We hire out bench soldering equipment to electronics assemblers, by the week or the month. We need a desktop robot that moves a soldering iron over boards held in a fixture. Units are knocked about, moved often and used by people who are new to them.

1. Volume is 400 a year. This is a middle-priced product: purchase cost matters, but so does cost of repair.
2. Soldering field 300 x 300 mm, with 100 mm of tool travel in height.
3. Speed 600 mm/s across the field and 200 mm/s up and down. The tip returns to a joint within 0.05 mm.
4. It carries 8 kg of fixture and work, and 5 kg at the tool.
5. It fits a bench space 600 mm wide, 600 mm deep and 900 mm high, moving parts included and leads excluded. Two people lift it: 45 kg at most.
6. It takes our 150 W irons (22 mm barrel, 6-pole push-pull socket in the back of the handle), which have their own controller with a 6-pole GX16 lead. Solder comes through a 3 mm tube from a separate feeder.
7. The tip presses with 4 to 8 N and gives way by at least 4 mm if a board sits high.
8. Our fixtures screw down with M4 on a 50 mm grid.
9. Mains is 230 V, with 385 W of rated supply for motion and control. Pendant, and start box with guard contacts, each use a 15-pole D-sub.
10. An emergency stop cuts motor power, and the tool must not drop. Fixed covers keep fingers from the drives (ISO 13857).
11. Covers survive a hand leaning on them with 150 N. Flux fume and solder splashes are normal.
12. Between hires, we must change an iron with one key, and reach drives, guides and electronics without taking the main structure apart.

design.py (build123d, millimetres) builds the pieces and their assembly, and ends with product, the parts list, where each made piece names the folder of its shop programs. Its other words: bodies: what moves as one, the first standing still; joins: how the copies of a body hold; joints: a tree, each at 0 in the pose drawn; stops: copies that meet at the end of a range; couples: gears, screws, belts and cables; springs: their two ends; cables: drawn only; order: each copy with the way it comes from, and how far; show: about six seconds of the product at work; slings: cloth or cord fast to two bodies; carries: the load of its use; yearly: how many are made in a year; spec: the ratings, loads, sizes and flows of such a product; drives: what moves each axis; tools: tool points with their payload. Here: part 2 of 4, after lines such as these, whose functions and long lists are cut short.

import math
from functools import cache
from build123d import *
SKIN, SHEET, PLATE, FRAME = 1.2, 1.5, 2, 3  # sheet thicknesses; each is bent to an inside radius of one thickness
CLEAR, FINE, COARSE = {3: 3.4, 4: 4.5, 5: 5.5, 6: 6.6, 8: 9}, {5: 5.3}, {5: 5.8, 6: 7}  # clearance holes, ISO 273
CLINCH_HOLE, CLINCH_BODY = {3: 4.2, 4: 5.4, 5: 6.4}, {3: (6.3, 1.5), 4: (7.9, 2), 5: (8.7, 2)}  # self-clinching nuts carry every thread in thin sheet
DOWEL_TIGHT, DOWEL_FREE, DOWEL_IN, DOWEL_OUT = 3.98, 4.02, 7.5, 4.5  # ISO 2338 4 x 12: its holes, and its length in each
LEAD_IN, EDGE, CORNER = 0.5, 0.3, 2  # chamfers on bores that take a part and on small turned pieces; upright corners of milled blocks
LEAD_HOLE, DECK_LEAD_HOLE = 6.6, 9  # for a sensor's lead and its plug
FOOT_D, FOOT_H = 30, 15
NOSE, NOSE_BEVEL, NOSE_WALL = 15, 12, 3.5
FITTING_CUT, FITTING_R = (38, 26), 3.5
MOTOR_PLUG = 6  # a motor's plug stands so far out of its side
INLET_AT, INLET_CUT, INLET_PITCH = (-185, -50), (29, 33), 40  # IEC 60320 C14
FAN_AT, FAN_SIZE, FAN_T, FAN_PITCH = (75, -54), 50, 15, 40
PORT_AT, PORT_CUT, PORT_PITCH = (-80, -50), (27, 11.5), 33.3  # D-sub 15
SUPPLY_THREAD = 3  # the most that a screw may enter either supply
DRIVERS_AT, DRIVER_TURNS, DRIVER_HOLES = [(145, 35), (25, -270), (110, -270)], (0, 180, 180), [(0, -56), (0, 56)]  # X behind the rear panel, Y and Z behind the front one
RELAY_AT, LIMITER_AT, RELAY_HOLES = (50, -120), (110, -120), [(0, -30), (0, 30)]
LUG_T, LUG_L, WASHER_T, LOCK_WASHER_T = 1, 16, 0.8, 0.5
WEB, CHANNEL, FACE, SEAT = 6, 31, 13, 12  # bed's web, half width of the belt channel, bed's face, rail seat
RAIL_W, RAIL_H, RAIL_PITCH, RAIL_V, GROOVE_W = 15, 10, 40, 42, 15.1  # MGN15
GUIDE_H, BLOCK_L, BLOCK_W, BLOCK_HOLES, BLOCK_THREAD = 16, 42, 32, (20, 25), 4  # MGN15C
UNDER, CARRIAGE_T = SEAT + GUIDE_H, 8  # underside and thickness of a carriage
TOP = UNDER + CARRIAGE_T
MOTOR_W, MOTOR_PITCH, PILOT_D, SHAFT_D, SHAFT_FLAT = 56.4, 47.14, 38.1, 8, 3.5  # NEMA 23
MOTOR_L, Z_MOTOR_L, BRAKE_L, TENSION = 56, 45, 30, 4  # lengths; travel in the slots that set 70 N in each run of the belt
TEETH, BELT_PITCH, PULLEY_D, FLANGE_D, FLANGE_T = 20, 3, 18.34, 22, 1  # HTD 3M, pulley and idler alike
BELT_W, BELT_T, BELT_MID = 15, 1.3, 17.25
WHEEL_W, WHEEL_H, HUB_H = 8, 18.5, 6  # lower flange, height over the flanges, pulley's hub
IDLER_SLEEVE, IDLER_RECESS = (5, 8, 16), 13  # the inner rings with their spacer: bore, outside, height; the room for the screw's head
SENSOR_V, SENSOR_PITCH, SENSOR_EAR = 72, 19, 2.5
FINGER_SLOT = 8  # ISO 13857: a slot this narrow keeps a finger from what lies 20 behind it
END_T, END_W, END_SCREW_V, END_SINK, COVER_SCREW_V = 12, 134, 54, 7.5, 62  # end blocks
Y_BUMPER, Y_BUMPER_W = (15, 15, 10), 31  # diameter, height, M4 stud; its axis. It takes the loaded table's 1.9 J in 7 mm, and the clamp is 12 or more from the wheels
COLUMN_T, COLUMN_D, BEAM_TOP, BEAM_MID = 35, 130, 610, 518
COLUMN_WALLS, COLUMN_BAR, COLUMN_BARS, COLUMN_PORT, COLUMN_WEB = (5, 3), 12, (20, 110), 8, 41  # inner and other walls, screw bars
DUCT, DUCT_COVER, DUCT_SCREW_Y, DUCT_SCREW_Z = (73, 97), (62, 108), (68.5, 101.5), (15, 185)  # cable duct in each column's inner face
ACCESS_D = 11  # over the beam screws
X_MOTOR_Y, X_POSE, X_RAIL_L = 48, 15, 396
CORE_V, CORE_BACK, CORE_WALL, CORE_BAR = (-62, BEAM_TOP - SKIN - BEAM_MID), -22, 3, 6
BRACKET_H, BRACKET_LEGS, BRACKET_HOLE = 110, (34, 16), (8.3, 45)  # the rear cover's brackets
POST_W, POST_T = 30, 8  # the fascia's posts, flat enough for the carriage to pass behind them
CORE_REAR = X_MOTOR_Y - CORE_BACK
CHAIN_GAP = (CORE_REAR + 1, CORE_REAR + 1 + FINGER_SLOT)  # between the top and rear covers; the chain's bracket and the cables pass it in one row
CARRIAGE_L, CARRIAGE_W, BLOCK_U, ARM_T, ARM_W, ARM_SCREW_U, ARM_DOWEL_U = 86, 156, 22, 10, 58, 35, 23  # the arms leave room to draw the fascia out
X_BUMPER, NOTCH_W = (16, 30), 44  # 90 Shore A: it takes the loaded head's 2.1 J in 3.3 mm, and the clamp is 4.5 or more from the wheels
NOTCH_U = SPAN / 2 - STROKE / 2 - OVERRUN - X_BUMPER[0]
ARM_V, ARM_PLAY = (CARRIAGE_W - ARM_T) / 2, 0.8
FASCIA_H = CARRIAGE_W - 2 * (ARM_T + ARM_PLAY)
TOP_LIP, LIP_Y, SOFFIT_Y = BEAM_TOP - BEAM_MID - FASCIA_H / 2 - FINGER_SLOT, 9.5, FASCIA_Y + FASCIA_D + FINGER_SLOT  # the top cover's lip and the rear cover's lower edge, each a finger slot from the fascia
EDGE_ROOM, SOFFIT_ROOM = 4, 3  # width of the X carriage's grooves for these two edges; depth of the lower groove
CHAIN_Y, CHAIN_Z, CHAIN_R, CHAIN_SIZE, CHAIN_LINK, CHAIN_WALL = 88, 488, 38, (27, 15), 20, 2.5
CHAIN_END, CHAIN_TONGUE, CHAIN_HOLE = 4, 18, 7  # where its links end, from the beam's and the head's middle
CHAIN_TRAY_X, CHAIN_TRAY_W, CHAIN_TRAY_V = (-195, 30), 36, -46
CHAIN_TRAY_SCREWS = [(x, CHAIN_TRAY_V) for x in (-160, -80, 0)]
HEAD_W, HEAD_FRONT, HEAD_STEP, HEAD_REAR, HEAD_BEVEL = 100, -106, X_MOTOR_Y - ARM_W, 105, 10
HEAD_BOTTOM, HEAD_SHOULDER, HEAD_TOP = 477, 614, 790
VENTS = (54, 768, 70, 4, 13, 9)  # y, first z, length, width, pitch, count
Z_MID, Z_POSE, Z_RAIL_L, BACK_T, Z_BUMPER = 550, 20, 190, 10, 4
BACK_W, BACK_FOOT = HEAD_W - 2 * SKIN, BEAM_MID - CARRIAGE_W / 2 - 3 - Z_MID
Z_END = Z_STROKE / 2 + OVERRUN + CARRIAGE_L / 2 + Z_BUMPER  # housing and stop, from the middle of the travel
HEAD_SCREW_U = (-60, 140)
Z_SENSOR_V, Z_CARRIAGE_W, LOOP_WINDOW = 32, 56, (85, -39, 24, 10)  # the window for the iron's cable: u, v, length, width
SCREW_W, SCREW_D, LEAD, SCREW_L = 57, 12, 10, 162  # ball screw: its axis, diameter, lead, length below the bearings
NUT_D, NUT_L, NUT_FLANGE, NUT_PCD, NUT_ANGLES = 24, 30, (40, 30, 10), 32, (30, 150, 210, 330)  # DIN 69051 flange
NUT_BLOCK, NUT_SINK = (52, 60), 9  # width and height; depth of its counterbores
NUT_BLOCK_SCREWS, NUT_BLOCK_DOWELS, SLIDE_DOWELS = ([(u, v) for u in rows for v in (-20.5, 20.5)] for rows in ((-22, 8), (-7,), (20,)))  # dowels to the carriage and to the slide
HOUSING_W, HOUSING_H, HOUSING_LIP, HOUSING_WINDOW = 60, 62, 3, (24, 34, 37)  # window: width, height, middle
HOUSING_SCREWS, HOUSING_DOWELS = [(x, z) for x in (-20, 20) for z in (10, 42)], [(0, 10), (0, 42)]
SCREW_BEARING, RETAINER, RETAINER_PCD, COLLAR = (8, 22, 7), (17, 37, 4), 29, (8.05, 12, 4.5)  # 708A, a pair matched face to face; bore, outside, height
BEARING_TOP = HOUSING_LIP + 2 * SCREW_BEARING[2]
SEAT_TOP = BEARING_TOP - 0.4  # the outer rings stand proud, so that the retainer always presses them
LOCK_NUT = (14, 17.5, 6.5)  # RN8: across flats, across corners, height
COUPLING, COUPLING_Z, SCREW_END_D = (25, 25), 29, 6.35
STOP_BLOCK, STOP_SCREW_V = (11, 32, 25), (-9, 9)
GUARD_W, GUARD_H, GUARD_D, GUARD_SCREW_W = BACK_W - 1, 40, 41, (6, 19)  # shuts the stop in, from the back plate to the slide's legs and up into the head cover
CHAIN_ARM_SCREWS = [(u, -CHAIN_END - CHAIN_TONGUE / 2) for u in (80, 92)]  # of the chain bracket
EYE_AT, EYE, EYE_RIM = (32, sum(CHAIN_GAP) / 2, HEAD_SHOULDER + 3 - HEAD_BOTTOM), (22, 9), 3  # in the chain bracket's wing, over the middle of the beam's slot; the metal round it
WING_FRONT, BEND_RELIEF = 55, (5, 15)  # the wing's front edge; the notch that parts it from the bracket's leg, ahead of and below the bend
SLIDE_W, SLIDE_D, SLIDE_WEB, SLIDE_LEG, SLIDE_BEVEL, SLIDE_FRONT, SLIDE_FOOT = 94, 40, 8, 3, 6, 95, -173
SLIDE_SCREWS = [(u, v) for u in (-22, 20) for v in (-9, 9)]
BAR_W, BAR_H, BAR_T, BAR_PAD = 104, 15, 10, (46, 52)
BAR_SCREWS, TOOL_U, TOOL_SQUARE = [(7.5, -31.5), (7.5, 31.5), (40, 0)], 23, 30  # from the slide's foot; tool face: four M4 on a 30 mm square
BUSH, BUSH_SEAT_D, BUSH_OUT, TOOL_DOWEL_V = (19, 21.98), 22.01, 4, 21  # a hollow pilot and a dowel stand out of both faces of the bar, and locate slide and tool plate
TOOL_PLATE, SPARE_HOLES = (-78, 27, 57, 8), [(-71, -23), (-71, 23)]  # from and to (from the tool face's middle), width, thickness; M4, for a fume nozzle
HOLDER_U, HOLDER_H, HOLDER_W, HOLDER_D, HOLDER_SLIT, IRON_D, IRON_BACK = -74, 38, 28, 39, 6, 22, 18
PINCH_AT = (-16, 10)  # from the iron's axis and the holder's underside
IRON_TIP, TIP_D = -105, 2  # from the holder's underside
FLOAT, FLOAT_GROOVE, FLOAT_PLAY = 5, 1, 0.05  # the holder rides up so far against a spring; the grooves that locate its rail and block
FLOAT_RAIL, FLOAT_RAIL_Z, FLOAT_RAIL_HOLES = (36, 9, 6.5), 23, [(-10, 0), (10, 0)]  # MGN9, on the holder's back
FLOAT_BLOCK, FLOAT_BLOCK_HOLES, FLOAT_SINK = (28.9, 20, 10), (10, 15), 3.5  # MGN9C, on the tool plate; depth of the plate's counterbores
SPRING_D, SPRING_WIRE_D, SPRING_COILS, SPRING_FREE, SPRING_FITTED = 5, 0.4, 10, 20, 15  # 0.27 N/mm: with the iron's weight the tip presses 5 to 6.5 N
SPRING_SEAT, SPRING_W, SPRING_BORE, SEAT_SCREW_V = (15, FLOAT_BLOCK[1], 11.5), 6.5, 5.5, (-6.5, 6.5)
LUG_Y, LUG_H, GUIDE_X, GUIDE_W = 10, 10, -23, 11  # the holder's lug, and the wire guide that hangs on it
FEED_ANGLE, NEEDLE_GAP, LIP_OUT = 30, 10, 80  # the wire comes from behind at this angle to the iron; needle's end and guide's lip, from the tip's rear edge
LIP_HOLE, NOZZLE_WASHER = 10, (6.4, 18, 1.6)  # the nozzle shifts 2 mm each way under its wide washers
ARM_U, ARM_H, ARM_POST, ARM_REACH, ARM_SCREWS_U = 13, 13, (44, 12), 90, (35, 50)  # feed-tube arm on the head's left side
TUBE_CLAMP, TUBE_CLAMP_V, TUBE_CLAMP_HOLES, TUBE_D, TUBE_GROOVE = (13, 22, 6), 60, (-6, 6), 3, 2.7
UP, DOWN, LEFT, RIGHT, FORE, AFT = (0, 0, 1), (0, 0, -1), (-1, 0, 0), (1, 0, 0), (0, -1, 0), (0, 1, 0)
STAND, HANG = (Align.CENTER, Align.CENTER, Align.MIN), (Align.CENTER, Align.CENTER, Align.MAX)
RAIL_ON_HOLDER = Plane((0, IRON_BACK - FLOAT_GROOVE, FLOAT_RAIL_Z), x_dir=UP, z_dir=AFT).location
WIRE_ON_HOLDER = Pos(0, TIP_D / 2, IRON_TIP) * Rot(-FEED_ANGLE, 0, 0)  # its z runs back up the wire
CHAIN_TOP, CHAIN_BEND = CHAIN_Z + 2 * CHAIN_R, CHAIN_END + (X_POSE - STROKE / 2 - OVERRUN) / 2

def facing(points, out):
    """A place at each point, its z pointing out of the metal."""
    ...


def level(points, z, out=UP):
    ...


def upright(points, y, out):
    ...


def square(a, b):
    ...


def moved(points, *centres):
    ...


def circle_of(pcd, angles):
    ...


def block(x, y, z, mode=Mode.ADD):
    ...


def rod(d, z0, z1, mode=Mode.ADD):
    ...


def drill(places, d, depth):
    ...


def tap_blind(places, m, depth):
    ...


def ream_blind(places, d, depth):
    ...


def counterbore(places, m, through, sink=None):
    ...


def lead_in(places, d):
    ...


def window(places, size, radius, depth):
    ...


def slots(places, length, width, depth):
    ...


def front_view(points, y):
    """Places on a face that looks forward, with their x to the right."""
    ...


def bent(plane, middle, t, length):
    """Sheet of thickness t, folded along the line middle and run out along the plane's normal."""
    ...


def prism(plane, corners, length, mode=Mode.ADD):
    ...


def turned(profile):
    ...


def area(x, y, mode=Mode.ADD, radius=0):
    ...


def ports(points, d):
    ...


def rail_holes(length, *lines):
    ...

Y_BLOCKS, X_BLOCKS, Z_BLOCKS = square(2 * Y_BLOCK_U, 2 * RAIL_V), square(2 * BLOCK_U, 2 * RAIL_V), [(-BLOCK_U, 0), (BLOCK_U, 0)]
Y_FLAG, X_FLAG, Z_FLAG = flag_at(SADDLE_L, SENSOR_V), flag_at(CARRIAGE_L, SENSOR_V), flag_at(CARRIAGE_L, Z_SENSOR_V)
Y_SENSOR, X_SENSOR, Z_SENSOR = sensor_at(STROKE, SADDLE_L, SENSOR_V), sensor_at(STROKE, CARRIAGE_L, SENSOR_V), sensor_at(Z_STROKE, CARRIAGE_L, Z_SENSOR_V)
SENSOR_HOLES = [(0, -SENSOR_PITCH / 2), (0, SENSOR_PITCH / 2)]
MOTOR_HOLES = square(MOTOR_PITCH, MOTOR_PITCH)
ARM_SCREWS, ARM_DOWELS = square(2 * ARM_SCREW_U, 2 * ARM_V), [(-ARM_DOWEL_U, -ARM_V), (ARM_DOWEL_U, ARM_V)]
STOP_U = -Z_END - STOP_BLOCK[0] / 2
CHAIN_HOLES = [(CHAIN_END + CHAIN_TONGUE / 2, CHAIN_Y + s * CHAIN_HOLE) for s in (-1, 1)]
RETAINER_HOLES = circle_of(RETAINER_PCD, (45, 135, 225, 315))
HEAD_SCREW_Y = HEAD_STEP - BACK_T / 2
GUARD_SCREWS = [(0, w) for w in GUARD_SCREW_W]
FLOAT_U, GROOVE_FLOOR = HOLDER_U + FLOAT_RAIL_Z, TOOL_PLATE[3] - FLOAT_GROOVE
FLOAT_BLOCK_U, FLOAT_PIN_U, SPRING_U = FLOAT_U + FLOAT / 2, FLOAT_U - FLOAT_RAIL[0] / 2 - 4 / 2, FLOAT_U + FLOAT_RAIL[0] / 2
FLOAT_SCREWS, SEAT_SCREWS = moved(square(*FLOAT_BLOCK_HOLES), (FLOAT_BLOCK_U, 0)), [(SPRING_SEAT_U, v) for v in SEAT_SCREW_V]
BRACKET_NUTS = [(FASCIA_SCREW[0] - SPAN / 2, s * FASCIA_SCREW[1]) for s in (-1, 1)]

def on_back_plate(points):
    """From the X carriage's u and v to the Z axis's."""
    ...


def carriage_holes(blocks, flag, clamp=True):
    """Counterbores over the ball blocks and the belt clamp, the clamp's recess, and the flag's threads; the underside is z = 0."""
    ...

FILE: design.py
def make_fascia_post():
    """Its corner is the origin: its face lies behind the fascia, its edge on a column."""
    with BuildPart() as post:
        block((-POST_W, 0), (0, POST_T), (-BRACKET_H / 2, BRACKET_H / 2))
        drill(front_view(BRACKET_NUTS, 0), 3, POST_T)
        drill(facing([(0, POST_T / 2, s * BRACKET_HOLE[1]) for s in (-1, 1)], RIGHT), CLEAR[3], POST_W)
    return post.part


def make_x_carriage():
    """Its two arms reach round the beam's front cover, a notch in each end holds a bumper, and the edges of the top and rear covers run in two grooves."""
    height, lip, soffit = ARM_W - UNDER, X_MOTOR_Y - UNDER - LIP_Y, CORE_V[0] - SKIN / 2
    with BuildPart() as carriage:
        Box(CARRIAGE_L, CARRIAGE_W, height, align=STAND)
        block((-CARRIAGE_L / 2, CARRIAGE_L / 2), (ARM_T - CARRIAGE_W / 2, CARRIAGE_W / 2 - ARM_T), (CARRIAGE_T, height), Mode.SUBTRACT)
        block((-CARRIAGE_L / 2, CARRIAGE_L / 2), (FASCIA_H / 2 + FINGER_SLOT - ARM_PLAY, CARRIAGE_W / 2), (lip - EDGE_ROOM / 2, lip + EDGE_ROOM / 2), Mode.SUBTRACT)
        block((-CARRIAGE_L / 2, CARRIAGE_L / 2), (soffit - EDGE_ROOM / 2, soffit + EDGE_ROOM / 2), (0, SOFFIT_ROOM), Mode.SUBTRACT)
        window([Pos(s * (NOTCH_U + NOTCH_W / 2), 0, CARRIAGE_T) for s in (-1, 1)], (NOTCH_W, NOTCH_W), 5.5, CARRIAGE_T)
        carriage_holes(X_BLOCKS, X_FLAG)
        tap_blind(level(ARM_SCREWS, height), 5, 13)
        ream_blind(level(ARM_DOWELS, height), DOWEL_TIGHT, DOWEL_IN)
    return carriage.part


def make_x_bumper():
    with BuildPart() as bumper:
        Box(*X_BUMPER, CARRIAGE_T, align=STAND)
    return bumper.part


def make_chain_tray():
    back, top = CORE_REAR, CHAIN_Z - CHAIN_SIZE[1] / 2 - BEAM_MID
    with BuildPart() as tray:
        bent(Plane.YZ.offset(CHAIN_TRAY_X[0]), [(back + SHEET / 2, CHAIN_TRAY_V - 7), (back + SHEET / 2, top - SHEET / 2), (back + CHAIN_TRAY_W, top - SHEET / 2)], SHEET, CHAIN_TRAY_X[1] - CHAIN_TRAY_X[0])
        drill(front_view(CHAIN_TRAY_SCREWS, back), CLEAR[3], SHEET)
        drill(level(CHAIN_HOLES, top), CLINCH_HOLE[3], SHEET)
    return tray.part


def make_chain_bracket():
    """From the back plate over the beam's top, and down to the chain's moving end; its wing holds the cables clear of the slot's edges. Heights are from the head cover's lower edge."""
    screws = [(-v, Z_MID + u - HEAD_BOTTOM) for u, v in CHAIN_ARM_SCREWS]
    (eye_x, eye_y, over), shelf = EYE_AT, CHAIN_TOP - CHAIN_SIZE[1] / 2 - HEAD_BOTTOM
    y, drop = HEAD_STEP + PLATE / 2, CHAIN_GAP[0] + 1 + PLATE / 2
    (left, right), ahead = (eye_x + s * (EYE[0] / 2 + EYE_RIM) for s in (-1, 1)), drop - BEND_RELIEF[0]
    with BuildPart() as bracket:
        bent(Plane.YZ.offset(CHAIN_END), [(y, screws[-1][1] + 7), (y, over), (drop, over), (drop, shelf - PLATE / 2), (CHAIN_Y + CHAIN_SIZE[0] / 2, shelf - PLATE / 2)], PLATE, CHAIN_TONGUE)
        block((left - PLATE, right), (ahead, drop + PLATE), (over - BEND_RELIEF[1], over + PLATE), Mode.SUBTRACT)
        drill([Pos(left - PLATE / 2, ahead, over + PLATE / 2)], PLATE, PLATE)
        with BuildSketch(Plane.XY.offset(over - PLATE / 2)):
            area((left, right), (WING_FRONT, eye_y + EYE[1] / 2 + EYE_RIM), radius=EYE_RIM)
        extrude(amount=PLATE)
        slots([Pos(eye_x, eye_y, over + PLATE / 2)], *EYE, PLATE)
        drill(front_view(screws, HEAD_STEP), CLEAR[4], PLATE)
        drill(level(CHAIN_HOLES, shelf), CLINCH_HOLE[3], PLATE)
    return bracket.part


# ---------------------------------------------------------------- head and Z axis
def under_housing(points):
    """From the screw housing's x and z to the Z axis's u and v."""
    return [(Z_END + z, -x) for x, z in points]


def make_back_plate():
    """Its front face is z = 0."""
    ends = (BACK_FOOT, Z_END + HOUSING_H)
    with BuildPart() as plate:
        block(ends, (-BACK_W / 2, BACK_W / 2), (-BACK_T, 0))
        window([Pos(0, 0, 0)], (Z_RAIL_L + 7, GROOVE_W), 3.5, FACE - SEAT)
        drill(level(rail_holes(Z_RAIL_L, 0) + moved(SENSOR_HOLES, Z_SENSOR), 0), 3, BACK_T)
        drill(level([(STOP_U, v) for v in STOP_SCREW_V] + CHAIN_ARM_SCREWS, 0), 4, BACK_T)
        drill(level([Z_SENSOR], 0), LEAD_HOLE, BACK_T)
        slots([Pos(LOOP_WINDOW[:2])], *LOOP_WINDOW[2:], BACK_T)
        counterbore(level(on_back_plate(ARM_SCREWS), 0), 5, BACK_T)
        drill(level(on_back_plate(ARM_DOWELS) + under_housing(HOUSING_DOWELS), 0), DOWEL_FREE, BACK_T)
        drill(level(under_housing(HOUSING_SCREWS), 0), CLEAR[5], BACK_T)
        tap_blind(upright([(u, -BACK_T / 2) for u in HEAD_SCREW_U], -BACK_W / 2, FORE), 3, 8)
        tap_blind(upright([(u, -BACK_T / 2) for u in HEAD_SCREW_U + ARM_SCREWS_U], BACK_W / 2, AFT), 3, 8)
    return plate.part


MOTOR_SEAT_D = PILOT_D + 0.05


def make_screw_housing():
    """Bearing seat and motor pilot are bored in line; the window reaches the screws of coupling and lock nut."""
    back, (wide, high, middle) = SCREW_W - FACE, HOUSING_WINDOW
    with BuildPart() as housing:
        with BuildSketch():
            area((-HOUSING_W / 2, HOUSING_W / 2), (-HOUSING_W / 2, back), radius=CORNER)
        extrude(amount=HOUSING_H)
        rod(MOTOR_SEAT_D, SEAT_TOP, HOUSING_H, Mode.SUBTRACT)
        rod(SCREW_BEARING[1], HOUSING_LIP, SEAT_TOP, Mode.SUBTRACT)
        rod(RETAINER[0], 0, HOUSING_LIP, Mode.SUBTRACT)
        lead_in([Pos(0, 0, HOUSING_H)], MOTOR_SEAT_D)
        lead_in([Pos(0, 0, SEAT_TOP)], SCREW_BEARING[1])
        window(front_view([(0, middle)], -HOUSING_W / 2), (wide, high), 5.5, HOUSING_W / 2)
        tap_blind(level(MOTOR_HOLES, HOUSING_H), 4, 11)
        drill(level(RETAINER_HOLES, SEAT_TOP), 3, SEAT_TOP)
        tap_blind(upright(HOUSING_SCREWS, back, AFT), 5, 12)
        ream_blind(upright(HOUSING_DOWELS, back, AFT), DOWEL_TIGHT, DOWEL_IN)
    return housing.part


def make_bearing_retainer():
    bore, outside, height = RETAINER
    with BuildPart() as retainer:
        rod(outside, 0, height)
        rod(bore, 0, height, Mode.SUBTRACT)
        chamfer(retainer.edges().filter_by(GeomType.CIRCLE).group_by(Axis.Z)[-1], EDGE)
        drill(level(RETAINER_HOLES, height), CLEAR[3], height)
    return retainer.part


def make_screw_collar():
    bore, outside, height = COLLAR
    with BuildPart() as collar:
        rod(outside, 0, height)
        rod(bore, 0, height, Mode.SUBTRACT)
        chamfer(collar.edges().filter_by(GeomType.CIRCLE).group_by(Axis.Z)[-1], EDGE)
    return collar.part


def make_z_carriage():
    with BuildPart() as carriage:
        Box(CARRIAGE_L, Z_CARRIAGE_W, CARRIAGE_T, align=STAND)
        carriage_holes(Z_BLOCKS, Z_FLAG, clamp=False)
        drill(level(NUT_BLOCK_SCREWS, CARRIAGE_T), 4, CARRIAGE_T)
        drill(level(NUT_BLOCK_DOWELS, CARRIAGE_T), DOWEL_FREE, CARRIAGE_T)
    return carriage.part


NUT_SEAT_D, NUT_SEAT_L, SCREW_WAY_D = NUT_D + 0.2, NUT_L + 1, SCREW_D + 4  # the nut finds the screw's line before its flange is tightened


def make_nut_block():
    """Its origin is on the screw's axis, under the nut's flange."""
    (wide, high), back, front = NUT_BLOCK, SCREW_W - TOP, SCREW_W - SLIDE_FRONT + SLIDE_WEB
    on_face = lambda points, y=front, out=FORE: upright([(-v, u - high / 2) for u, v in points], y, out)
    with BuildPart() as nut_block:
        block((-wide / 2, wide / 2), (front, back), (-high, 0))
        rod(NUT_SEAT_D, -NUT_SEAT_L, 0, Mode.SUBTRACT)
        rod(SCREW_WAY_D, -high, 0, Mode.SUBTRACT)
        lead_in([Pos(0, 0, 0)], NUT_SEAT_D)
        tap_blind(level(circle_of(NUT_PCD, NUT_ANGLES), 0), 4, 11.5)
        counterbore(on_face(NUT_BLOCK_SCREWS), 4, back - front, NUT_SINK)
        tap_blind(on_face(SLIDE_SCREWS), 4, 10)
        ream_blind(on_face(SLIDE_DOWELS) + on_face(NUT_BLOCK_DOWELS, back, AFT), DOWEL_TIGHT, DOWEL_IN)
    return nut_block.part


def make_z_stop():
    with BuildPart() as stop:
        Box(*STOP_BLOCK, align=STAND)
        counterbore(level([(0, v) for v in STOP_SCREW_V], STOP_BLOCK[2]), 4, STOP_BLOCK[2], END_SINK)
        tap_blind(facing([(-STOP_BLOCK[0] / 2, v, w) for v, w in GUARD_SCREWS], LEFT), 3, 6.5)
    return stop.part


def make_z_guard():
    """Its floor lies under the stop, at x = 0, and its rear edge at z = 0."""
    side = (GUARD_W - SKIN) / 2
    with BuildPart() as guard:
        bent(Plane.XY, [(GUARD_H, -side), (-SKIN / 2, -side), (-SKIN / 2, side), (GUARD_H, side)], SKIN, GUARD_D)
        drill(facing([(0, v, w) for v, w in GUARD_SCREWS], RIGHT), CLEAR[3], SKIN)
    return guard.part


def bush_seat(places, depth, through):
    """Takes the pilot bush; the iron's plug passes right through."""
    drill(places, BUSH[0], through)
    drill(places, BUSH_SEAT_D, depth)
    lead_in(places, BUSH_SEAT_D)


def z_slide_section():
    with BuildSketch() as section:
        area((-SLIDE_W / 2, SLIDE_W / 2), (-SLIDE_D, 0))
        chamfer(section.vertices().group_by(Axis.Y)[-1], SLIDE_BEVEL)
        area((SLIDE_LEG - SLIDE_W / 2, SLIDE_W / 2 - SLIDE_LEG), (-SLIDE_D, -SLIDE_WEB), Mode.SUBTRACT)
    return section.sketch


def make_z_slide():
    """Its front face is z = 0, and x = 0 the carriage's middle."""
    with BuildPart() as slide:
        extrude(Plane.YZ.offset(SLIDE_FOOT) * z_slide_section(), CARRIAGE_L / 2 - SLIDE_FOOT, dir=RIGHT)
        counterbore(level(SLIDE_SCREWS, 0), 4, SLIDE_WEB)
        drill(level(moved(BAR_SCREWS, (SLIDE_FOOT, 0)), 0), 4, SLIDE_WEB)
        drill(level(SLIDE_DOWELS + [(SLIDE_FOOT + TOOL_U, TOOL_DOWEL_V)], 0), DOWEL_FREE, SLIDE_WEB)
        bush_seat([Pos(SLIDE_FOOT + TOOL_U, 0)], BUSH_OUT, SLIDE_WEB)
    return slide.part


def make_tool_bar():
    with BuildPart() as bar:
        with BuildSketch() as outline:
            area((0, BAR_H), (-BAR_W / 2, BAR_W / 2))
            area((0, BAR_PAD[0]), (-BAR_PAD[1] / 2, BAR_PAD[1] / 2))
            fillet(outline.vertices().group_by(Axis.X)[1].sort_by(Axis.Y)[1:3], 3.5)
        extrude(amount=BAR_T)
        counterbore(level(BAR_SCREWS, BAR_T), 4, BAR_T)
        drill(level(moved(square(TOOL_SQUARE, TOOL_SQUARE), (TOOL_U, 0)), BAR_T), 4, BAR_T)
        drill(level([(TOOL_U, TOOL_DOWEL_V)], BAR_T), DOWEL_TIGHT, BAR_T)
        bush_seat([Pos(TOOL_U, 0, BAR_T)], BAR_T, BAR_T)
    return bar.part


BUSH_L, PLATE_SEAT = BAR_T + 2 * BUSH_OUT, BUSH_OUT + 0.2


def make_pilot_bush():
    bore, outside, c = BUSH[0] / 2, BUSH[1] / 2, LEAD_IN
    with BuildPart() as bush:
        turned([(bore, 0), (outside - c, 0), (outside, c), (outside, BUSH_L - c), (outside - c, BUSH_L), (bore, BUSH_L)])
    return bush.part


def make_tool_plate():
    low, high, wide, thick = TOOL_PLATE
    groove = (FLOAT_BLOCK[1] + FLOAT_PLAY) / 2
    with BuildPart() as plate:
        with BuildSketch() as outline:
            area((low, high), (-wide / 2, wide / 2))
            fillet(outline.vertices().group_by(Axis.X)[-1], 8)
        extrude(amount=thick)
        block((low, high), (-groove, groove), (GROOVE_FLOOR, thick), Mode.SUBTRACT)
        counterbore(level(square(TOOL_SQUARE, TOOL_SQUARE), thick), 4, thick)
        counterbore(level(FLOAT_SCREWS + SEAT_SCREWS, 0, DOWN), 3, thick, FLOAT_SINK)
        drill(level(SPARE_HOLES, thick), 4, thick)
        drill([Pos(FLOAT_PIN_U, 0, thick)], DOWEL_TIGHT, thick)
        ream_blind(level([(0, TOOL_DOWEL_V)], 0, DOWN), DOWEL_FREE, BUSH_OUT)
        bush_seat(level([(0, 0)], 0, DOWN), PLATE_SEAT, thick)
    return plate.part


SPRING_DEPTH = SPRING_FITTED - FLOAT


def make_spring_seat():
    """Holds the float's spring, and is its upper stop; x is up."""
    with BuildPart() as seat:
        Box(*SPRING_SEAT, align=STAND)
        drill(facing([(-SPRING_SEAT[0] / 2, 0, SPRING_W)], LEFT), SPRING_BORE, SPRING_DEPTH)
        drill(level([(0, v) for v in SEAT_SCREW_V], SPRING_SEAT[2]), 3, SPRING_SEAT[2])
    return seat.part


def make_float_spring():
    return ring(SPRING_D - 2 * SPRING_WIRE_D, SPRING_D, SPRING_FITTED)


HOLDER_BORE, HOLDER_FRONT, LUG_END = IRON_D + 0.02, IRON_BACK - HOLDER_D, GUIDE_X - GUIDE_W / 2


def holder_section():
    with BuildSketch() as section:
        area((-HOLDER_W / 2, HOLDER_W / 2), (HOLDER_FRONT, IRON_BACK))
        fillet(section.vertices().group_by(Axis.Y)[0], CORNER)
    return section.sketch


def holder_foot():
    with BuildSketch() as section:
        add(holder_section())
        area((LUG_END, 0), (LUG_Y, IRON_BACK))
        fillet(section.vertices().group_by(Axis.X)[1].sort_by(Axis.Y)[-1], 3.5)
    return section.sketch


def make_iron_holder():
    """A split clamp, with its origin on the iron's axis; the float's rail lies in its back, and its lug carries the wire guide."""
    pinch, groove = facing([(HOLDER_W / 2, *PINCH_AT)], RIGHT), (FLOAT_RAIL[1] + FLOAT_PLAY) / 2
    with BuildPart() as holder:
        extrude(holder_section(), HOLDER_H, dir=UP)
        extrude(holder_foot(), LUG_H, dir=UP)
        rod(HOLDER_BORE, 0, HOLDER_H, Mode.SUBTRACT)
        lead_in([Pos(0, 0, HOLDER_H)], HOLDER_BORE)
        block((-HOLDER_SLIT / 2, HOLDER_SLIT / 2), (HOLDER_FRONT, 0), (0, HOLDER_H), Mode.SUBTRACT)
        block((-groove, groove), (IRON_BACK - FLOAT_GROOVE, IRON_BACK), (0, HOLDER_H), Mode.SUBTRACT)
        drill(pinch, 4, HOLDER_W)
        drill(pinch, CLEAR[4], HOLDER_W / 2)
        drill([RAIL_ON_HOLDER * Pos(hole) for hole in FLOAT_RAIL_HOLES], 3, IRON_BACK)
        drill(upright([(GUIDE_X, LUG_H / 2)], IRON_BACK, AFT), 4, IRON_BACK - LUG_Y)
    return holder.part


def make_wire_guide():
    """Floats with the iron, in the holder's coordinates. Its lip stands square to the wire; it swings on its screw to aim sideways."""
    lip, y, pad = WIRE_ON_HOLDER * Pos(0, 0, LIP_OUT), LUG_Y - FRAME / 2, NOZZLE_WASHER[1] / 2
    middle, end = lip.position, (lip * Pos(0, pad)).position
    knee = middle.Z + (middle.Y - y) * math.tan(math.radians(FEED_ANGLE))
    with BuildPart() as guide:
        bent(Plane.YZ.offset(LUG_END), [(y, LUG_H), (y, knee), (end.Y, end.Z)], FRAME, GUIDE_W)
        with BuildSketch(Plane(lip)):
            area((GUIDE_X, 0), (-pad, pad))
            Circle(pad)
            Circle(LIP_HOLE / 2, mode=Mode.SUBTRACT)
        extrude(amount=FRAME / 2, both=True)
        drill(upright([(GUIDE_X, LUG_H / 2)], LUG_Y, AFT), CLEAR[4], FRAME)
    return guide.part


def make_feed_arm():
    with BuildPart() as arm:
        with BuildSketch() as outline:
            area((0, ARM_H), (0, ARM_REACH))
            area((0, ARM_POST[0]), (0, ARM_POST[1]))
            fillet(outline.vertices().group_by(Axis.X)[1].sort_by(Axis.Y)[0], 3.5)
        extrude(amount=BACK_T)
        drill(upright([(u - ARM_U, BACK_T / 2) for u in ARM_SCREWS_U], ARM_POST[1], AFT), CLEAR[3], ARM_POST[1])
        drill(level([(ARM_H / 2, TUBE_CLAMP_V + v) for v in TUBE_CLAMP_HOLES] + [(ARM_H / 2, ARM_REACH - 6)], BACK_T), 3, BACK_T)
    return arm.part


def make_tube_clamp():
    with BuildPart() as clamp:
        Box(*TUBE_CLAMP, align=STAND)
        Box(TUBE_CLAMP[0], TUBE_D, TUBE_GROOVE, align=STAND, mode=Mode.SUBTRACT)
        drill(level([(0, v) for v in TUBE_CLAMP_HOLES], TUBE_CLAMP[2]), CLEAR[3], TUBE_CLAMP[2])
    return clamp.part


def make_head_cover():
    side, front, height = (HEAD_W - SKIN) / 2, HEAD_FRONT + SKIN / 2, HEAD_TOP - HEAD_BOTTOM
    bevel = HEAD_BEVEL - SKIN * (1 - math.sqrt(0.5))
    y, z, length, width, pitch, count = VENTS
    on_side = lambda points: [Plane((HEAD_W / 2, a, b - HEAD_BOTTOM), x_dir=AFT, z_dir=RIGHT).location for a, b in points]
    with BuildPart() as cover:
        bent(Plane.XY, [(-side, HEAD_REAR), (-side, front + bevel), (bevel - side, front), (side - bevel, front), (side, front + bevel), (side, HEAD_REAR)], SKIN, height)
        block((-HEAD_W / 2, HEAD_W / 2), (HEAD_STEP, HEAD_REAR), (0, HEAD_SHOULDER - HEAD_BOTTOM), Mode.SUBTRACT)
        slots(on_side([(y, z - i * pitch) for i in range(count)]), length, width, HEAD_W)
        drill(on_side([(HEAD_SCREW_Y, Z_MID + u) for u in HEAD_SCREW_U]), CLEAR[3], HEAD_W)
        drill(facing([(-HEAD_W / 2, HEAD_SCREW_Y, Z_MID + u - HEAD_BOTTOM) for u in ARM_SCREWS_U], LEFT), CLEAR[3], SKIN)
    return cover.part


def make_head_lid():
    """Top and back of the head, welded between the cover's sides."""
    top, back, front, side = HEAD_TOP - HEAD_BOTTOM - SKIN / 2, HEAD_REAR - SKIN / 2, HEAD_FRONT + SKIN, BACK_W / 2
    bevel = HEAD_BEVEL - 0.3
    with BuildPart() as lid:
        bent(Plane.YZ.offset(-side), [(front, top), (back, top), (back, HEAD_SHOULDER - HEAD_BOTTOM)], SKIN, BACK_W)
        for s in (-1, 1):
            prism(Plane.XY.offset(top - SKIN), [(s * side, front), (s * side, front + bevel), (s * (side - bevel), front)], 2 * SKIN, Mode.SUBTRACT)
    return lid.part


# ---------------------------------------------------------------- standard parts
HEADS = {"ISO4762": {3: (5.5, 3), 4: (7, 4), 5: (8.5, 5), 6: (10, 6)}, "ISO7380": {3: (5.7, 1.65), 4: (7.6, 2.2), 5: (9.5, 2.75)}}
KEYS = {"ISO4762": {3: 2.5, 4: 3, 5: 4, 6: 5}, "ISO7380": {3: 2, 4: 2.5, 5: 3}, "ISO4026": {3: 1.5}}
NUTS = {"ISO4032 M4": (4, 7, 3.2), "ISO4032 M8": (8, 13, 6.8), "ISO4035 M6": (6, 10, 3), "ISO10511 M3": (3, 5.5, 4), "ISO10511 M4": (4, 7, 5)}


def hexagon(across, z0, z1, mode=Mode.ADD):
    with BuildSketch(Plane.XY.offset(z0)) as shape:
        RegularPolygon(across / 2, 6, major_radius=False)
    extrude(shape.sketch, z1 - z0, mode=mode)


def ring(bore, outside, height):
    with BuildPart() as part:
        rod(outside, 0, height)
        rod(bore, 0, height, Mode.SUBTRACT)
    return part.part


@cache
def standard(name):
    """A standard part, by its designation."""
    kind, size = name.split()
    d, *length = (float(n) for n in size.lstrip("M").split("x"))
    with BuildPart() as part:
        if kind in HEADS:
            across, high = HEADS[kind][d]
            crown = (across / 2, high) if kind == "ISO4762" else (across / 4, high)
            turned([(0, -length[0]), (d / 2, -length[0]), (d / 2, 0), (across / 2, 0), (across / 2, high / 4), crown, (0, high)])
            hexagon(KEYS[kind][d], high / 2, high, Mode.SUBTRACT)
        elif kind == "ISO4026":
            rod(d, -length[0], 0)
            hexagon(KEYS[kind][d], -2, 0, Mode.SUBTRACT)
        elif name in NUTS:
            hexagon(NUTS[name][1], 0, NUTS[name][2])
            rod(d, 0, NUTS[name][2], Mode.SUBTRACT)
        elif kind == "ISO7089":
            add(ring(4.3, 9, WASHER_T))
        elif kind == "ISO2338":
            rod(d, 0, length[0])
            chamfer(part.edges().filter_by(GeomType.CIRCLE), 0.4)
        elif kind == "CLINCH":
            across, high = CLINCH_BODY[d]
            turned([(d / 2, -0.9), (CLINCH_HOLE[d] / 2, -0.9), (CLINCH_HOLE[d] / 2, 0), (across / 2, 0), (across / 2, high), (d / 2, high)])
        elif kind == "STANDOFF":
            add(ring(d, CLINCH_HOLE[d], length[0]))
        elif kind == "STUD":
            rod(d, 0, length[0])
        elif kind == "FOOT":
            Cone(0.42 * d, d / 2, length[0], align=HANG)
    return part.part

# ---------------------------------------------------------------- bought units, drawn by their outsides
def make_rail(length):
    with BuildPart() as rail:
        Box(length, RAIL_W, RAIL_H, align=STAND)
        for s in (-1, 1):
            block((-length / 2, length / 2), (s * (RAIL_W / 2 - 1), s * RAIL_W / 2), (6, 8.5), Mode.SUBTRACT)
        drill(level(rail_holes(length, 0), RAIL_H), 3.5, RAIL_H)
        drill(level(rail_holes(length, 0), RAIL_H), 6, 4.5)
    return rail.part


def make_ball_block():
    """Its origin is on the rail's underside."""
    run, play = (-BLOCK_L / 2, BLOCK_L / 2), 0.03
    with BuildPart() as ball_block:
        block(run, (-BLOCK_W / 2, BLOCK_W / 2), (4, GUIDE_H))
        block(run, (-RAIL_W / 2 - play, RAIL_W / 2 + play), (4, RAIL_H + play), Mode.SUBTRACT)
        for s in (-1, 1):
            block(run, (s * (RAIL_W / 2 - 1 + play), s * (RAIL_W / 2 + play)), (6 + play, 8.5 - play))
            block((s * (BLOCK_L / 2 - 7.5), s * BLOCK_L / 2), (-BLOCK_W / 2, BLOCK_W / 2), (GUIDE_H - 0.5, GUIDE_H), Mode.SUBTRACT)
        drill(level(square(*BLOCK_HOLES), GUIDE_H), 3, BLOCK_THREAD)
    return ball_block.part


def make_float_rail():
    length, wide, high = FLOAT_RAIL
    with BuildPart() as rail:
        Box(*FLOAT_RAIL, align=STAND)
        for s in (-1, 1):
            block((-length / 2, length / 2), (s * (wide / 2 - 0.7), s * wide / 2), (3.5, 5.5), Mode.SUBTRACT)
        drill(level(FLOAT_RAIL_HOLES, high), 3.5, high)
        drill(level(FLOAT_RAIL_HOLES, high), 6, 3.5)
    return rail.part


def make_float_block():
    """Its origin is on the rail's underside."""
    (length, wide, high), half, play = FLOAT_BLOCK, FLOAT_RAIL[1] / 2, 0.03
    run = (-length / 2, length / 2)
    with BuildPart() as ball_block:
        block(run, (-wide / 2, wide / 2), (2, high))
        block(run, (-half - play, half + play), (2, FLOAT_RAIL[2] + play), Mode.SUBTRACT)
        for s in (-1, 1):
            block(run, (s * (half - 0.7 + play), s * (half + play)), (3.5 + play, 5.5 - play))
        drill(level(square(*FLOAT_BLOCK_HOLES), high), 3, 3)
    return ball_block.part


MOTOR_FLANGE, ROTOR_D = 5, 26


def make_stator(length, hole):
    """Its face is z = 0, and its plug points along y."""
    with BuildPart() as stator:
        with BuildSketch():
            RectangleRounded(MOTOR_W, MOTOR_W, 4)
        extrude(amount=-length)
        with BuildSketch(Plane.XY.offset(-MOTOR_FLANGE)):
            with Locations(*square(MOTOR_W, MOTOR_W)):
                RectangleRounded(18, 18, 2)
        extrude(amount=MOTOR_FLANGE - length, mode=Mode.SUBTRACT)
        rod(PILOT_D, 0, 1.6)
        rod(SHAFT_D + 0.06, 2 - length, 1.6, Mode.SUBTRACT)
        rod(ROTOR_D + 0.6, 10 - length, -10, Mode.SUBTRACT)
        block((-8, 8), (MOTOR_W / 2, MOTOR_W / 2 + MOTOR_PLUG), (2 - length, 12 - length))
        drill(level(MOTOR_HOLES, 0), hole, MOTOR_FLANGE)
    return stator.part


def make_rotor(length, shaft):
    with BuildPart() as rotor:
        rod(SHAFT_D, 3 - length, shaft)
        chamfer(rotor.edges().sort_by(Axis.Z)[-1], LEAD_IN)
        rod(ROTOR_D, 10.05 - length, -10.05)
        block((SHAFT_FLAT, SHAFT_D), (-SHAFT_D, SHAFT_D), (2, shaft), Mode.SUBTRACT)
    return rotor.part


def make_brake():
    with BuildPart() as brake:
        rod(50, -BRAKE_L, 0)
        chamfer(brake.edges().sort_by(Axis.Z)[0], 2)
        block((-5, 5), (20, 29), (-20, -10))
    return brake.part


PULLEY_SET = [((SHAFT_D / 2, 0, -HUB_H / 2), RIGHT, SHAFT_FLAT), ((0, SHAFT_D / 2, -HUB_H / 2), AFT, SHAFT_D / 2)]  # each set screw: point at the shaft's radius, way out, where its tip bears


def toothed_wheel():
    with BuildSketch() as track:
        Circle(PULLEY_D / 2)
        with PolarLocations(PULLEY_D / 2 - 0.3, TEETH):
            Circle(0.95, mode=Mode.SUBTRACT)
    extrude(track.sketch, WHEEL_H)
    rod(FLANGE_D, 0, FLANGE_T)
    rod(FLANGE_D, WHEEL_H - FLANGE_T, WHEEL_H)


def make_pulley():
    with BuildPart() as pulley:
        toothed_wheel()
        rod(18, -HUB_H, 0)
        rod(SHAFT_D + 0.02, -HUB_H, WHEEL_H, Mode.SUBTRACT)
        for _, out, _ in PULLEY_SET:
            drill(facing([Vector(0, 0, -HUB_H / 2) + Vector(out) * 9], out), 3, 9)
    return pulley.part


def make_idler():
    with BuildPart() as idler:
        toothed_wheel()
        rod(IDLER_SLEEVE[1] + 0.1, 0, WHEEL_H, Mode.SUBTRACT)
        rod(IDLER_RECESS, IDLER_SLEEVE[2], WHEEL_H, Mode.SUBTRACT)
    return idler.part


def make_belt(centres):
    with BuildPart() as belt:
        with BuildSketch(Plane.XY.offset(-BELT_W / 2)):
            SlotCenterToCenter(centres, PULLEY_D + 2 * BELT_T)
            SlotCenterToCenter(centres, PULLEY_D, mode=Mode.SUBTRACT)
        extrude(amount=BELT_W)
    return belt.part


def make_y_bumper():
    across, high, stud = Y_BUMPER
    with BuildPart() as bumper:
        rod(across, 0, high)
        rod(4, -stud, 0)
    return bumper.part


SENSOR_SOCKET = (4.4, 3.4, 4)  # in the sensor's underside, for a keyed three-pole plug that passes LEAD_HOLE


def make_sensor():
    with BuildPart() as sensor:
        Box(7, 25, SENSOR_EAR, align=STAND)
        Box(7, 13, 11, align=STAND)
        block((-4, 4), (-2.5, 2.5), (5, 11), Mode.SUBTRACT)
        Box(*SENSOR_SOCKET, align=STAND, mode=Mode.SUBTRACT)
        drill(level(SENSOR_HOLES, SENSOR_EAR), 3.2, SENSOR_EAR)
    return sensor.part


LOCK_NUT_Z = BEARING_TOP + COLLAR[2]


def make_ball_screw():
    """Its origin is the housing's."""
    end, top = SCREW_END_D / 2, COUPLING_Z + 11
    with BuildPart() as screw:
        turned([(0, HOUSING_LIP - SCREW_L), (SCREW_D / 2 - 1, HOUSING_LIP - SCREW_L), (SCREW_D / 2, HOUSING_LIP - SCREW_L + 1), (SCREW_D / 2, HOUSING_LIP), (SCREW_BEARING[0] / 2, HOUSING_LIP),
                (SCREW_BEARING[0] / 2, COUPLING_Z), (end, COUPLING_Z), (end, top - LEAD_IN), (end - LEAD_IN, top), (0, top)])
    return screw.part


def make_lock_nut():
    flats, corners, height = LOCK_NUT
    with BuildPart() as nut:
        with BuildSketch():
            Circle(corners / 2)
            Rectangle(flats, flats, mode=Mode.INTERSECT)
            ports([(0, 0)], SCREW_BEARING[0])
        extrude(amount=height)
    return nut.part


def make_ball_nut():
    across, flats, thick = NUT_FLANGE
    with BuildPart() as nut:
        with BuildSketch():
            Circle(across / 2)
            Rectangle(across, flats, mode=Mode.INTERSECT)
            ports(circle_of(NUT_PCD, NUT_ANGLES), CLEAR[4])
        extrude(amount=thick)
        rod(NUT_D, -NUT_L, 0)
        rod(SCREW_D + 0.06, -NUT_L, thick, Mode.SUBTRACT)
    return nut.part


def make_coupling():
    across, length = COUPLING
    with BuildPart() as coupling:
        rod(across, 0, length)
        rod(SCREW_END_D, 0, length, Mode.SUBTRACT)
        rod(SHAFT_D, 11.5, length, Mode.SUBTRACT)
        for z in (0, length - 8):
            block((0, across), (-0.5, 0.5), (z, z + 8), Mode.SUBTRACT)
        for s, z in ((1, 8), (-1, 10.5), (-1, 13.5), (1, 16)):
            block((-s * 5, s * across), (-across, across), (z, z + 1), Mode.SUBTRACT)
    return coupling.part


def make_drag_chain():
    wide, high = CHAIN_SIZE
    bend = CHAIN_BEND
    with BuildLine() as path:
        Line((CHAIN_END, 0), (bend, 0))
        ThreePointArc((bend, 0), (bend - CHAIN_R, CHAIN_R), (bend, 2 * CHAIN_R))
        Line((bend, 2 * CHAIN_R), (CHAIN_END + X_POSE, 2 * CHAIN_R))
    way = path.wire()
    links = round(way.length / CHAIN_LINK)
    pins = [Pos(way @ (i / links)) * Rot(0, 0, -Vector(1, 0).get_signed_angle(way % (i / links))) for i in range(links + 1)]
    with BuildPart() as chain:
        for s in (-1, 1):
            with BuildSketch(Plane.XZ.offset(s * wide / 2)):
                for a, b in zip(pins, pins[1:]):
                    SlotCenterPoint((a.position + b.position) / 2, b.position, high)
            extrude(amount=-s * CHAIN_WALL)
        with BuildSketch(Plane.XZ):
            for pin in pins[1:-1]:
                with Locations(*[pin * Pos(0, s * (high - CHAIN_WALL) / 2) for s in (-1, 1)]):
                    Rectangle(5, CHAIN_WALL - 0.6)
        extrude(amount=wide / 2 - 1, both=True)
        for x, z in ((CHAIN_END, 0), (CHAIN_END + X_POSE, 2 * CHAIN_R)):
            block((x, x + CHAIN_TONGUE - 2), (2 - wide / 2, wide / 2 - 2), (z - high / 2, z - high / 2 + CHAIN_WALL))
        drill(level(moved(CHAIN_HOLES, (0, -CHAIN_Y)), CHAIN_WALL - high / 2), CLEAR[3], CHAIN_WALL)
        drill(level(moved(CHAIN_HOLES, (X_POSE, -CHAIN_Y)), 2 * CHAIN_R + CHAIN_WALL - high / 2), CLEAR[3], CHAIN_WALL)
    return chain.part


IRON_NECK, IRON_HEAD = (-18, -8), (44, 116)  # from the holder's underside: the insulating ring, the handle
IRON_SOCKET = Plane((0, 22, -HOLDER_U - FLOAT / 2), x_dir=UP, z_dir=AFT).location  # on the handle's back, in line with the pilot bush at half the float
PLUG_D, PLUG_NOSE, PLUG_L, PLUG_TAIL = 12, (9, 8), 44, 15  # body; diameter and length in the socket; to the elbow; from there up


def make_iron_barrel():
    r = IRON_D / 2
    with BuildPart() as barrel:
        turned([(0, -95), (3, -95), (7, -82), (7.5, -66), (6.5, -66), (6.5, -64), (9, -64), (9, -41), (8, -41), (8, -39), (10.5, -39), (10.5, IRON_NECK[0]), (8, IRON_NECK[0]), (8, IRON_NECK[1]),
                (r, IRON_NECK[1]), (r, HOLDER_H), (13, HOLDER_H), (13, IRON_HEAD[0]), (3, IRON_HEAD[0]), (3, 130), (4.5, 130), (4.5, 136), (2, 136), (2, 143), (0, 143)])
        for z in (65, 104):
            with Locations(*facing([(0, 0, z)], FORE)):
                Cylinder(2, 14, align=STAND)
            with Locations(*facing([(0, -13, z)], FORE)):
                Cone(4.5, 3, 2.5, align=STAND)
    return barrel.part


def make_iron_handle():
    with BuildPart() as handle:
        with BuildSketch(Plane.XY.offset(IRON_HEAD[0])):
            RectangleRounded(28, 28, 8)
        extrude(amount=IRON_HEAD[1] - IRON_HEAD[0])
        fillet(handle.edges().group_by(Axis.Z)[-1], 3)
        with Locations(Pos(5, 0, 66) * Rot(0, 55, 0)):
            Cylinder(7, 18, align=STAND)
        with Locations(Pos(-6, -2, 108) * Rot(0, -15, 0)):
            Cylinder(6, 20, align=STAND)
        with Locations(IRON_SOCKET):
            Cylinder(7, 12, align=HANG)
            Box(PLUG_NOSE[0] / 2 + 1, 1.6, 3, align=(Align.MIN, Align.CENTER, Align.MAX), mode=Mode.SUBTRACT)
        drill([IRON_SOCKET], PLUG_NOSE[0] + 0.1, PLUG_NOSE[1])
        drill([IRON_SOCKET * Pos(0, 0, -5)], PLUG_NOSE[0] + 1.2, PLUG_NOSE[1] - 5)
        slots([Plane((0, -14, 84.5), x_dir=UP, z_dir=FORE).location], 52, 12, 1)
        add(make_iron_barrel(), mode=Mode.SUBTRACT)
    return handle.part


def make_iron_tip():
    with BuildPart() as tip:
        turned([(0, 0), (TIP_D / 2, 0), (2.8, 6), (2.8, -95 - IRON_TIP), (0, -95 - IRON_TIP)])
    return tip.part


def make_iron_plug():
    """The socket's mouth is z = 0. Its fingers latch in the socket's groove, and let go when it is pulled from behind the slide."""
    r, nose, deep = PLUG_D / 2, PLUG_NOSE[0] / 2, PLUG_NOSE[1] - 0.5
    with BuildPart() as plug:
        turned([(0, PLUG_L + r), (r, PLUG_L + r), (r, 0), (nose, 0), (nose, -5), (nose + 0.4, -5), (nose - 0.2, -deep), (nose - 0.6, -deep), (nose - 0.6, 0), (0, 0)])
        with PolarLocations(nose, 4, 45):
            Box(3, 1.5, deep, align=HANG, mode=Mode.SUBTRACT)
        block((nose - 0.3, nose + 0.8), (-0.7, 0.7), (-2, 0))
        with Locations(*facing([(0, 0, PLUG_L)], RIGHT)):
            Cylinder(4, PLUG_TAIL, align=STAND)
    return plug.part


NEEDLE, NOZZLE_THREAD, NOZZLE_L = (1.5, 20), (54, 86), 96  # from the needle's end


def make_wire_nozzle():
    """Its gland nut grips the tube of a solder feeder, which is a unit of its own; its two nuts set the needle's reach."""
    (needle, long), (low, high) = NEEDLE, NOZZLE_THREAD
    with BuildPart() as nozzle:
        turned([(0.55, 0), (needle / 2, 0), (needle / 2, long), (2, long + 4), (2, low), (3, low), (3, high), (0.55, high)])
        hexagon(8, high, NOZZLE_L)
        rod(TUBE_D, high, NOZZLE_L, Mode.SUBTRACT)
    return nozzle.part


def make_supply(size, holes, m):
    """An enclosed supply, with its barrier strip at the front end."""
    wide, long, high = size
    with BuildPart() as supply:
        Box(wide, long, high, align=STAND)
        block((-wide / 2, wide / 2), (-long / 2, 15 - long / 2), (6, high), Mode.SUBTRACT)
        block((8 - wide / 2, wide / 2 - 8), (-long / 2, 15 - long / 2), (6, 18))
        slots([Pos(x, 8, high) * Rot(0, 0, 90) for x in range(-30, 31, 10)], long - 45, 4, 1)
        drill(level(holes, 0, DOWN), m, SUPPLY_THREAD + 0.5)
    return supply.part


def make_driver():
    with BuildPart() as driver:
        Box(75.5, 120, 3, align=STAND)
        block((-26, 37.75), (-50, 50), (3, 34))
        for y in ((-46, -14), (6, 46)):
            block((-37.75, -26), y, (3, 22))
        for x in range(-14, 31, 8):
            block((x, x + 4), (-50, 50), (26, 34), Mode.SUBTRACT)
        drill(level(DRIVER_HOLES, 3), CLEAR[4], 3)
    return driver.part


def make_flanged_case(size):
    """The stop relay or the inrush limiter."""
    with BuildPart() as case:
        Box(20, 69, 3, align=STAND)
        Box(*size, align=STAND)
        drill(level(RELAY_HOLES, 3), CLEAR[4], 3)
    return case.part


def make_fan():
    with BuildPart() as fan:
        with BuildSketch():
            RectangleRounded(FAN_SIZE, FAN_SIZE, 4)
            ports([(0, 0)], FAN_SIZE - 3)
            ports(square(FAN_PITCH, FAN_PITCH), CLEAR[4])
            Circle(11)
            with PolarLocations(17, 7):
                Rectangle(14.5, 2)
        extrude(amount=FAN_T)
    return fan.part


def make_inlet():
    """The panel's outer face is z = 0."""
    with BuildPart() as inlet:
        Box(INLET_PITCH + 8, INLET_CUT[1] + 3, 3, align=STAND)
        window_size = (INLET_CUT[0] - 1, INLET_CUT[1] - 1)
        Box(*window_size, 55, align=HANG)
        window([Pos(0, 4, 3)], (24.5, 16.5), 2, 17)
        window([Pos(0, -11, 3)], (24.5, 7), 1, 1)
        for x, y in ((-7, 2), (7, 2), (0, 6)):
            block((x - 1, x + 1), (y - 2, y + 2), (-14, 1))
        drill(level([(-INLET_PITCH / 2, 0), (INLET_PITCH / 2, 0)], 3), CLEAR[3], 3)
    return inlet.part


def d_shell(z, wide, high):
    prism(Plane.XY.offset(z), [(-wide / 2, 4), (1.4 - wide / 2, -4), (wide / 2 - 1.4, -4), (wide / 2, 4)], high)


PORT_EARS, PORT_INSERT, PORT_DEPTH, POST_THREAD = [(-PORT_PITCH / 2, 0), (PORT_PITCH / 2, 0)], 5, 12, 6


def make_io_port():
    """Its flange lies on the panel's inner face, z = 0, with a threaded insert behind each end."""
    with BuildPart() as port:
        Box(PORT_PITCH + 6, 12.5, 1, align=HANG)
        Box(PORT_CUT[0] - 1, PORT_CUT[1] - 1, PORT_DEPTH, align=HANG)
        d_shell(0, 24.7, 6)
        with Locations(*PORT_EARS):
            Cylinder(2.5, PORT_INSERT, align=HANG)
        drill(level(PORT_EARS, 0), 3, PORT_INSERT)
    return port.part


def make_port_post():
    """Holds the port to the panel, and takes the plug's locking screw."""
    with BuildPart() as post:
        hexagon(4.8, 0, 4.5)
        rod(3, -POST_THREAD, 0)
        rod(2.5, 1, 4.5, Mode.SUBTRACT)
    return post.part


FITTING_DEPTH = 28


def snap_in_body(bezel):
    """A bezel on z = 0, and a body with a sprung barb at each end that catches behind the front panel."""
    wide, high = FITTING_CUT[0] - 0.2, FITTING_CUT[1] - 0.2
    with BuildSketch() as face:
        RectangleRounded(*bezel, 2)
    extrude(face.sketch, 3)
    with BuildSketch() as body:
        RectangleRounded(wide, high, FITTING_R)
    extrude(body.sketch, -FITTING_DEPTH)
    for s in (-1, 1):
        x = s * wide / 2
        prism(Plane.XZ.offset(-5), [(x, -NOSE_WALL), (x + s * 0.6, -NOSE_WALL), (x, -NOSE_WALL - 6)], 10)
        block((x - s * 2.4, x - s * 1.2), (-high, high), (0, -16), Mode.SUBTRACT)


def make_pendant_socket():
    with BuildPart() as socket:
        snap_in_body((44, 34))
        window([Pos(0, 0, 3)], (32, 20), 2, 6)
        d_shell(-3, 24.7, 6)
        drill(level([(2.74 * (i - 3.5), 1.4) for i in range(8)] + [(2.74 * (i - 3), -1.4) for i in range(7)], 3), 1.1, 4)
    return socket.part


ROCKER = (30, 19)


def make_switch_body():
    with BuildPart() as body:
        snap_in_body((43, 30))
        Box(*ROCKER, 6, mode=Mode.SUBTRACT)
    return body.part


def make_switch_rocker():
    x = ROCKER[0] / 2
    with BuildPart() as rocker:
        prism(Plane.XZ.offset(-ROCKER[1] / 2), [(-x, -3), (x, -3), (x, 4), (0, 4.5), (-x, 8)], ROCKER[1])
    return rocker.part


PANEL_THREAD, BUTTON_DEPTH, BUTTON_CAP = 16, 34, (20, 15)


def panel_barrel(depth):
    rod(PANEL_THREAD, -14, 0)
    rod(PANEL_THREAD - 1.5, -depth, -14)


def make_button_body():
    with BuildPart() as body:
        with BuildSketch():
            RectangleRounded(24, 19, 1.5)
        extrude(amount=7)
        window([Pos(0, 0, 7)], BUTTON_CAP, 1, 4)
        panel_barrel(BUTTON_DEPTH)
    return body.part


def make_button_cap():
    with BuildPart() as cap:
        with BuildSketch(Plane.XY.offset(3)):
            RectangleRounded(*BUTTON_CAP, 1)
        extrude(amount=7)
        fillet(cap.edges().group_by(Axis.Z)[-1], 0.8)
    return cap.part


def make_stop_body():
    with BuildPart() as body:
        rod(22, 0, 9)
        panel_barrel(BUTTON_DEPTH)
    return body.part


def make_stop_mushroom():
    with BuildPart() as mushroom:
        turned([(0, 9), (10, 9), (11.5, 16), (15, 19), (15, 24), (13, 26), (7, 27.5), (0, 28)])
    return mushroom.part


def make_iron_socket():
    with BuildPart() as socket:
        rod(20, 0, 2)
        rod(PANEL_THREAD, 2, 8)
        panel_barrel(18)
        rod(12.5, 0, 8, Mode.SUBTRACT)
    return socket.part


def make_panel_nut():
    with BuildPart() as nut:
        hexagon(19, 0, 3)
        rod(PANEL_THREAD, 0, 3, Mode.SUBTRACT)
    return nut.part


def make_foot():
    with BuildPart() as foot:
        Cone(FOOT_D / 2 - 2, FOOT_D / 2, FOOT_H, align=HANG)
        rod(8, 0, 12)
    return foot.part


def make_earth_lug():
    with BuildPart() as lug:
        rod(8.5, 0, LUG_T)
        block((0, LUG_L), (-2.2, 2.2), (0, LUG_T))
        block((LUG_L - 7, LUG_L), (-2.2, 2.2), (0, 4))
        rod(4.3, 0, LUG_T, Mode.SUBTRACT)
    return lug.part


def make_hole_plug():
    r, wall = ACCESS_D / 2 - 0.05, COLUMN_WALLS[1]
    with BuildPart() as plug:
        turned([(0, 1), (r, 1), (r + 1, 0), (r, 0), (r, -wall), (r + 0.45, -wall), (r - 0.3, -wall - 2), (r - 0.8, -wall - 2), (r - 0.8, 0), (0, 0)])
        with PolarLocations(r, 4):
            Box(3, 2, wall + 2, align=HANG, mode=Mode.SUBTRACT)
    return plug.part


SQUEEZE = 0.2  # rubber is drawn so much larger than its hole


def make_grommet(hole, wall):
    """Its flange stands on z = 0."""
    with BuildPart() as grommet:
        rod(hole + SQUEEZE, -wall, 0)
        rod(hole + 3, 0, 1)
        rod(hole - 2, -wall, 1, Mode.SUBTRACT)
    return grommet.part


def make_sleeve(hole, length):
    """A grommet without a flange, for a hole with pieces on both sides; like the others it is slit, and closes round its lead."""
    return ring(hole - 2, hole + SQUEEZE, length)


DUCT_GROMMET_Z, DUCT_GROMMET_H = 470.5, 28  # where the head's and the X motor's cables leave the right column


def make_duct_grommet():
    with BuildPart() as grommet:
        Box(DUCT[1] - DUCT[0], DUCT_GROMMET_H, COLUMN_WALLS[0], align=STAND)
        window([Pos(0, 0, COLUMN_WALLS[0])], (20, DUCT_GROMMET_H - 6), 2, COLUMN_WALLS[0])
    return grommet.part


IRON_CABLE_D, LOOP_W, LOOP_R, CLIP_U = 4, 83.5, 30, 30  # the iron's cable; its falling run, and its rolling bend of 7.5 diameters; its clip on the slide


def make_loop_grommet():
    """Split, so that it closes round the iron's cable."""
    with BuildPart() as grommet:
        with BuildSketch():
            SlotOverall(*LOOP_WINDOW[2:])
            ports([(0, 0)], IRON_CABLE_D)
        extrude(amount=BACK_T)
    return grommet.part


HEAD_CABLES = {"sensor": (3, 25), "motor": (5, 29.5), "brake": (4, 34.5), "iron": (IRON_CABLE_D, -LOOP_WINDOW[1])}  # diameter, and place in the beam's slot from the head's middle
EYE_GROMMET_H, EYE_LIP = 8, 1


def make_eye_grommet():
    """Split, so that it closes round the head's cables and grips them; its origin is the middle of the eye."""
    with BuildPart() as grommet:
        with BuildSketch():
            SlotOverall(*[size + 2 * EYE_LIP for size in EYE])
        extrude(amount=EYE_GROMMET_H / 2, both=True)
        with BuildSketch():
            SlotOverall(*[size + 2 * EYE_RIM for size in EYE])
            SlotOverall(*[size + SQUEEZE for size in EYE], mode=Mode.SUBTRACT)
        extrude(amount=PLATE / 2, both=True, mode=Mode.SUBTRACT)
        for d, x in HEAD_CABLES.values():
            drill([Pos(x - EYE_AT[0], 0, EYE_GROMMET_H / 2)], d, EYE_GROMMET_H)
    return grommet.part


def make_cable_clip():
    """Its origin is on the cable; its sticky back lies on the slide's leg."""
    back = SLIDE_W / 2 - SLIDE_LEG + LOOP_WINDOW[1]
    with BuildPart() as clip:
        block((-7, 7), (-back, 1.5 - back), (-11, 3))
        block((-3, 3), (-back, 3.5), (-3, 3))
        drill(facing([(7, 0, 0)], RIGHT), IRON_CABLE_D, 14)
    return clip.part


def make_lock_washer():
    with BuildPart() as washer:
        add(ring(4.3, 8, LOCK_WASHER_T))
        with PolarLocations(4, 8):
            Box(2, 1, LOCK_WASHER_T, align=STAND, mode=Mode.SUBTRACT)
    return washer.part


# ---------------------------------------------------------------- where the fasteners go
def at(frame, places):
    return [frame * place for place in places]


def on_columns(points, x, way):
    """At x on both columns, looking outward (1) or inward (-1)."""
    return [place for s in (-1, 1) for place in facing([(s * x, y, z) for y, z in points], (s * way, 0, 0))]
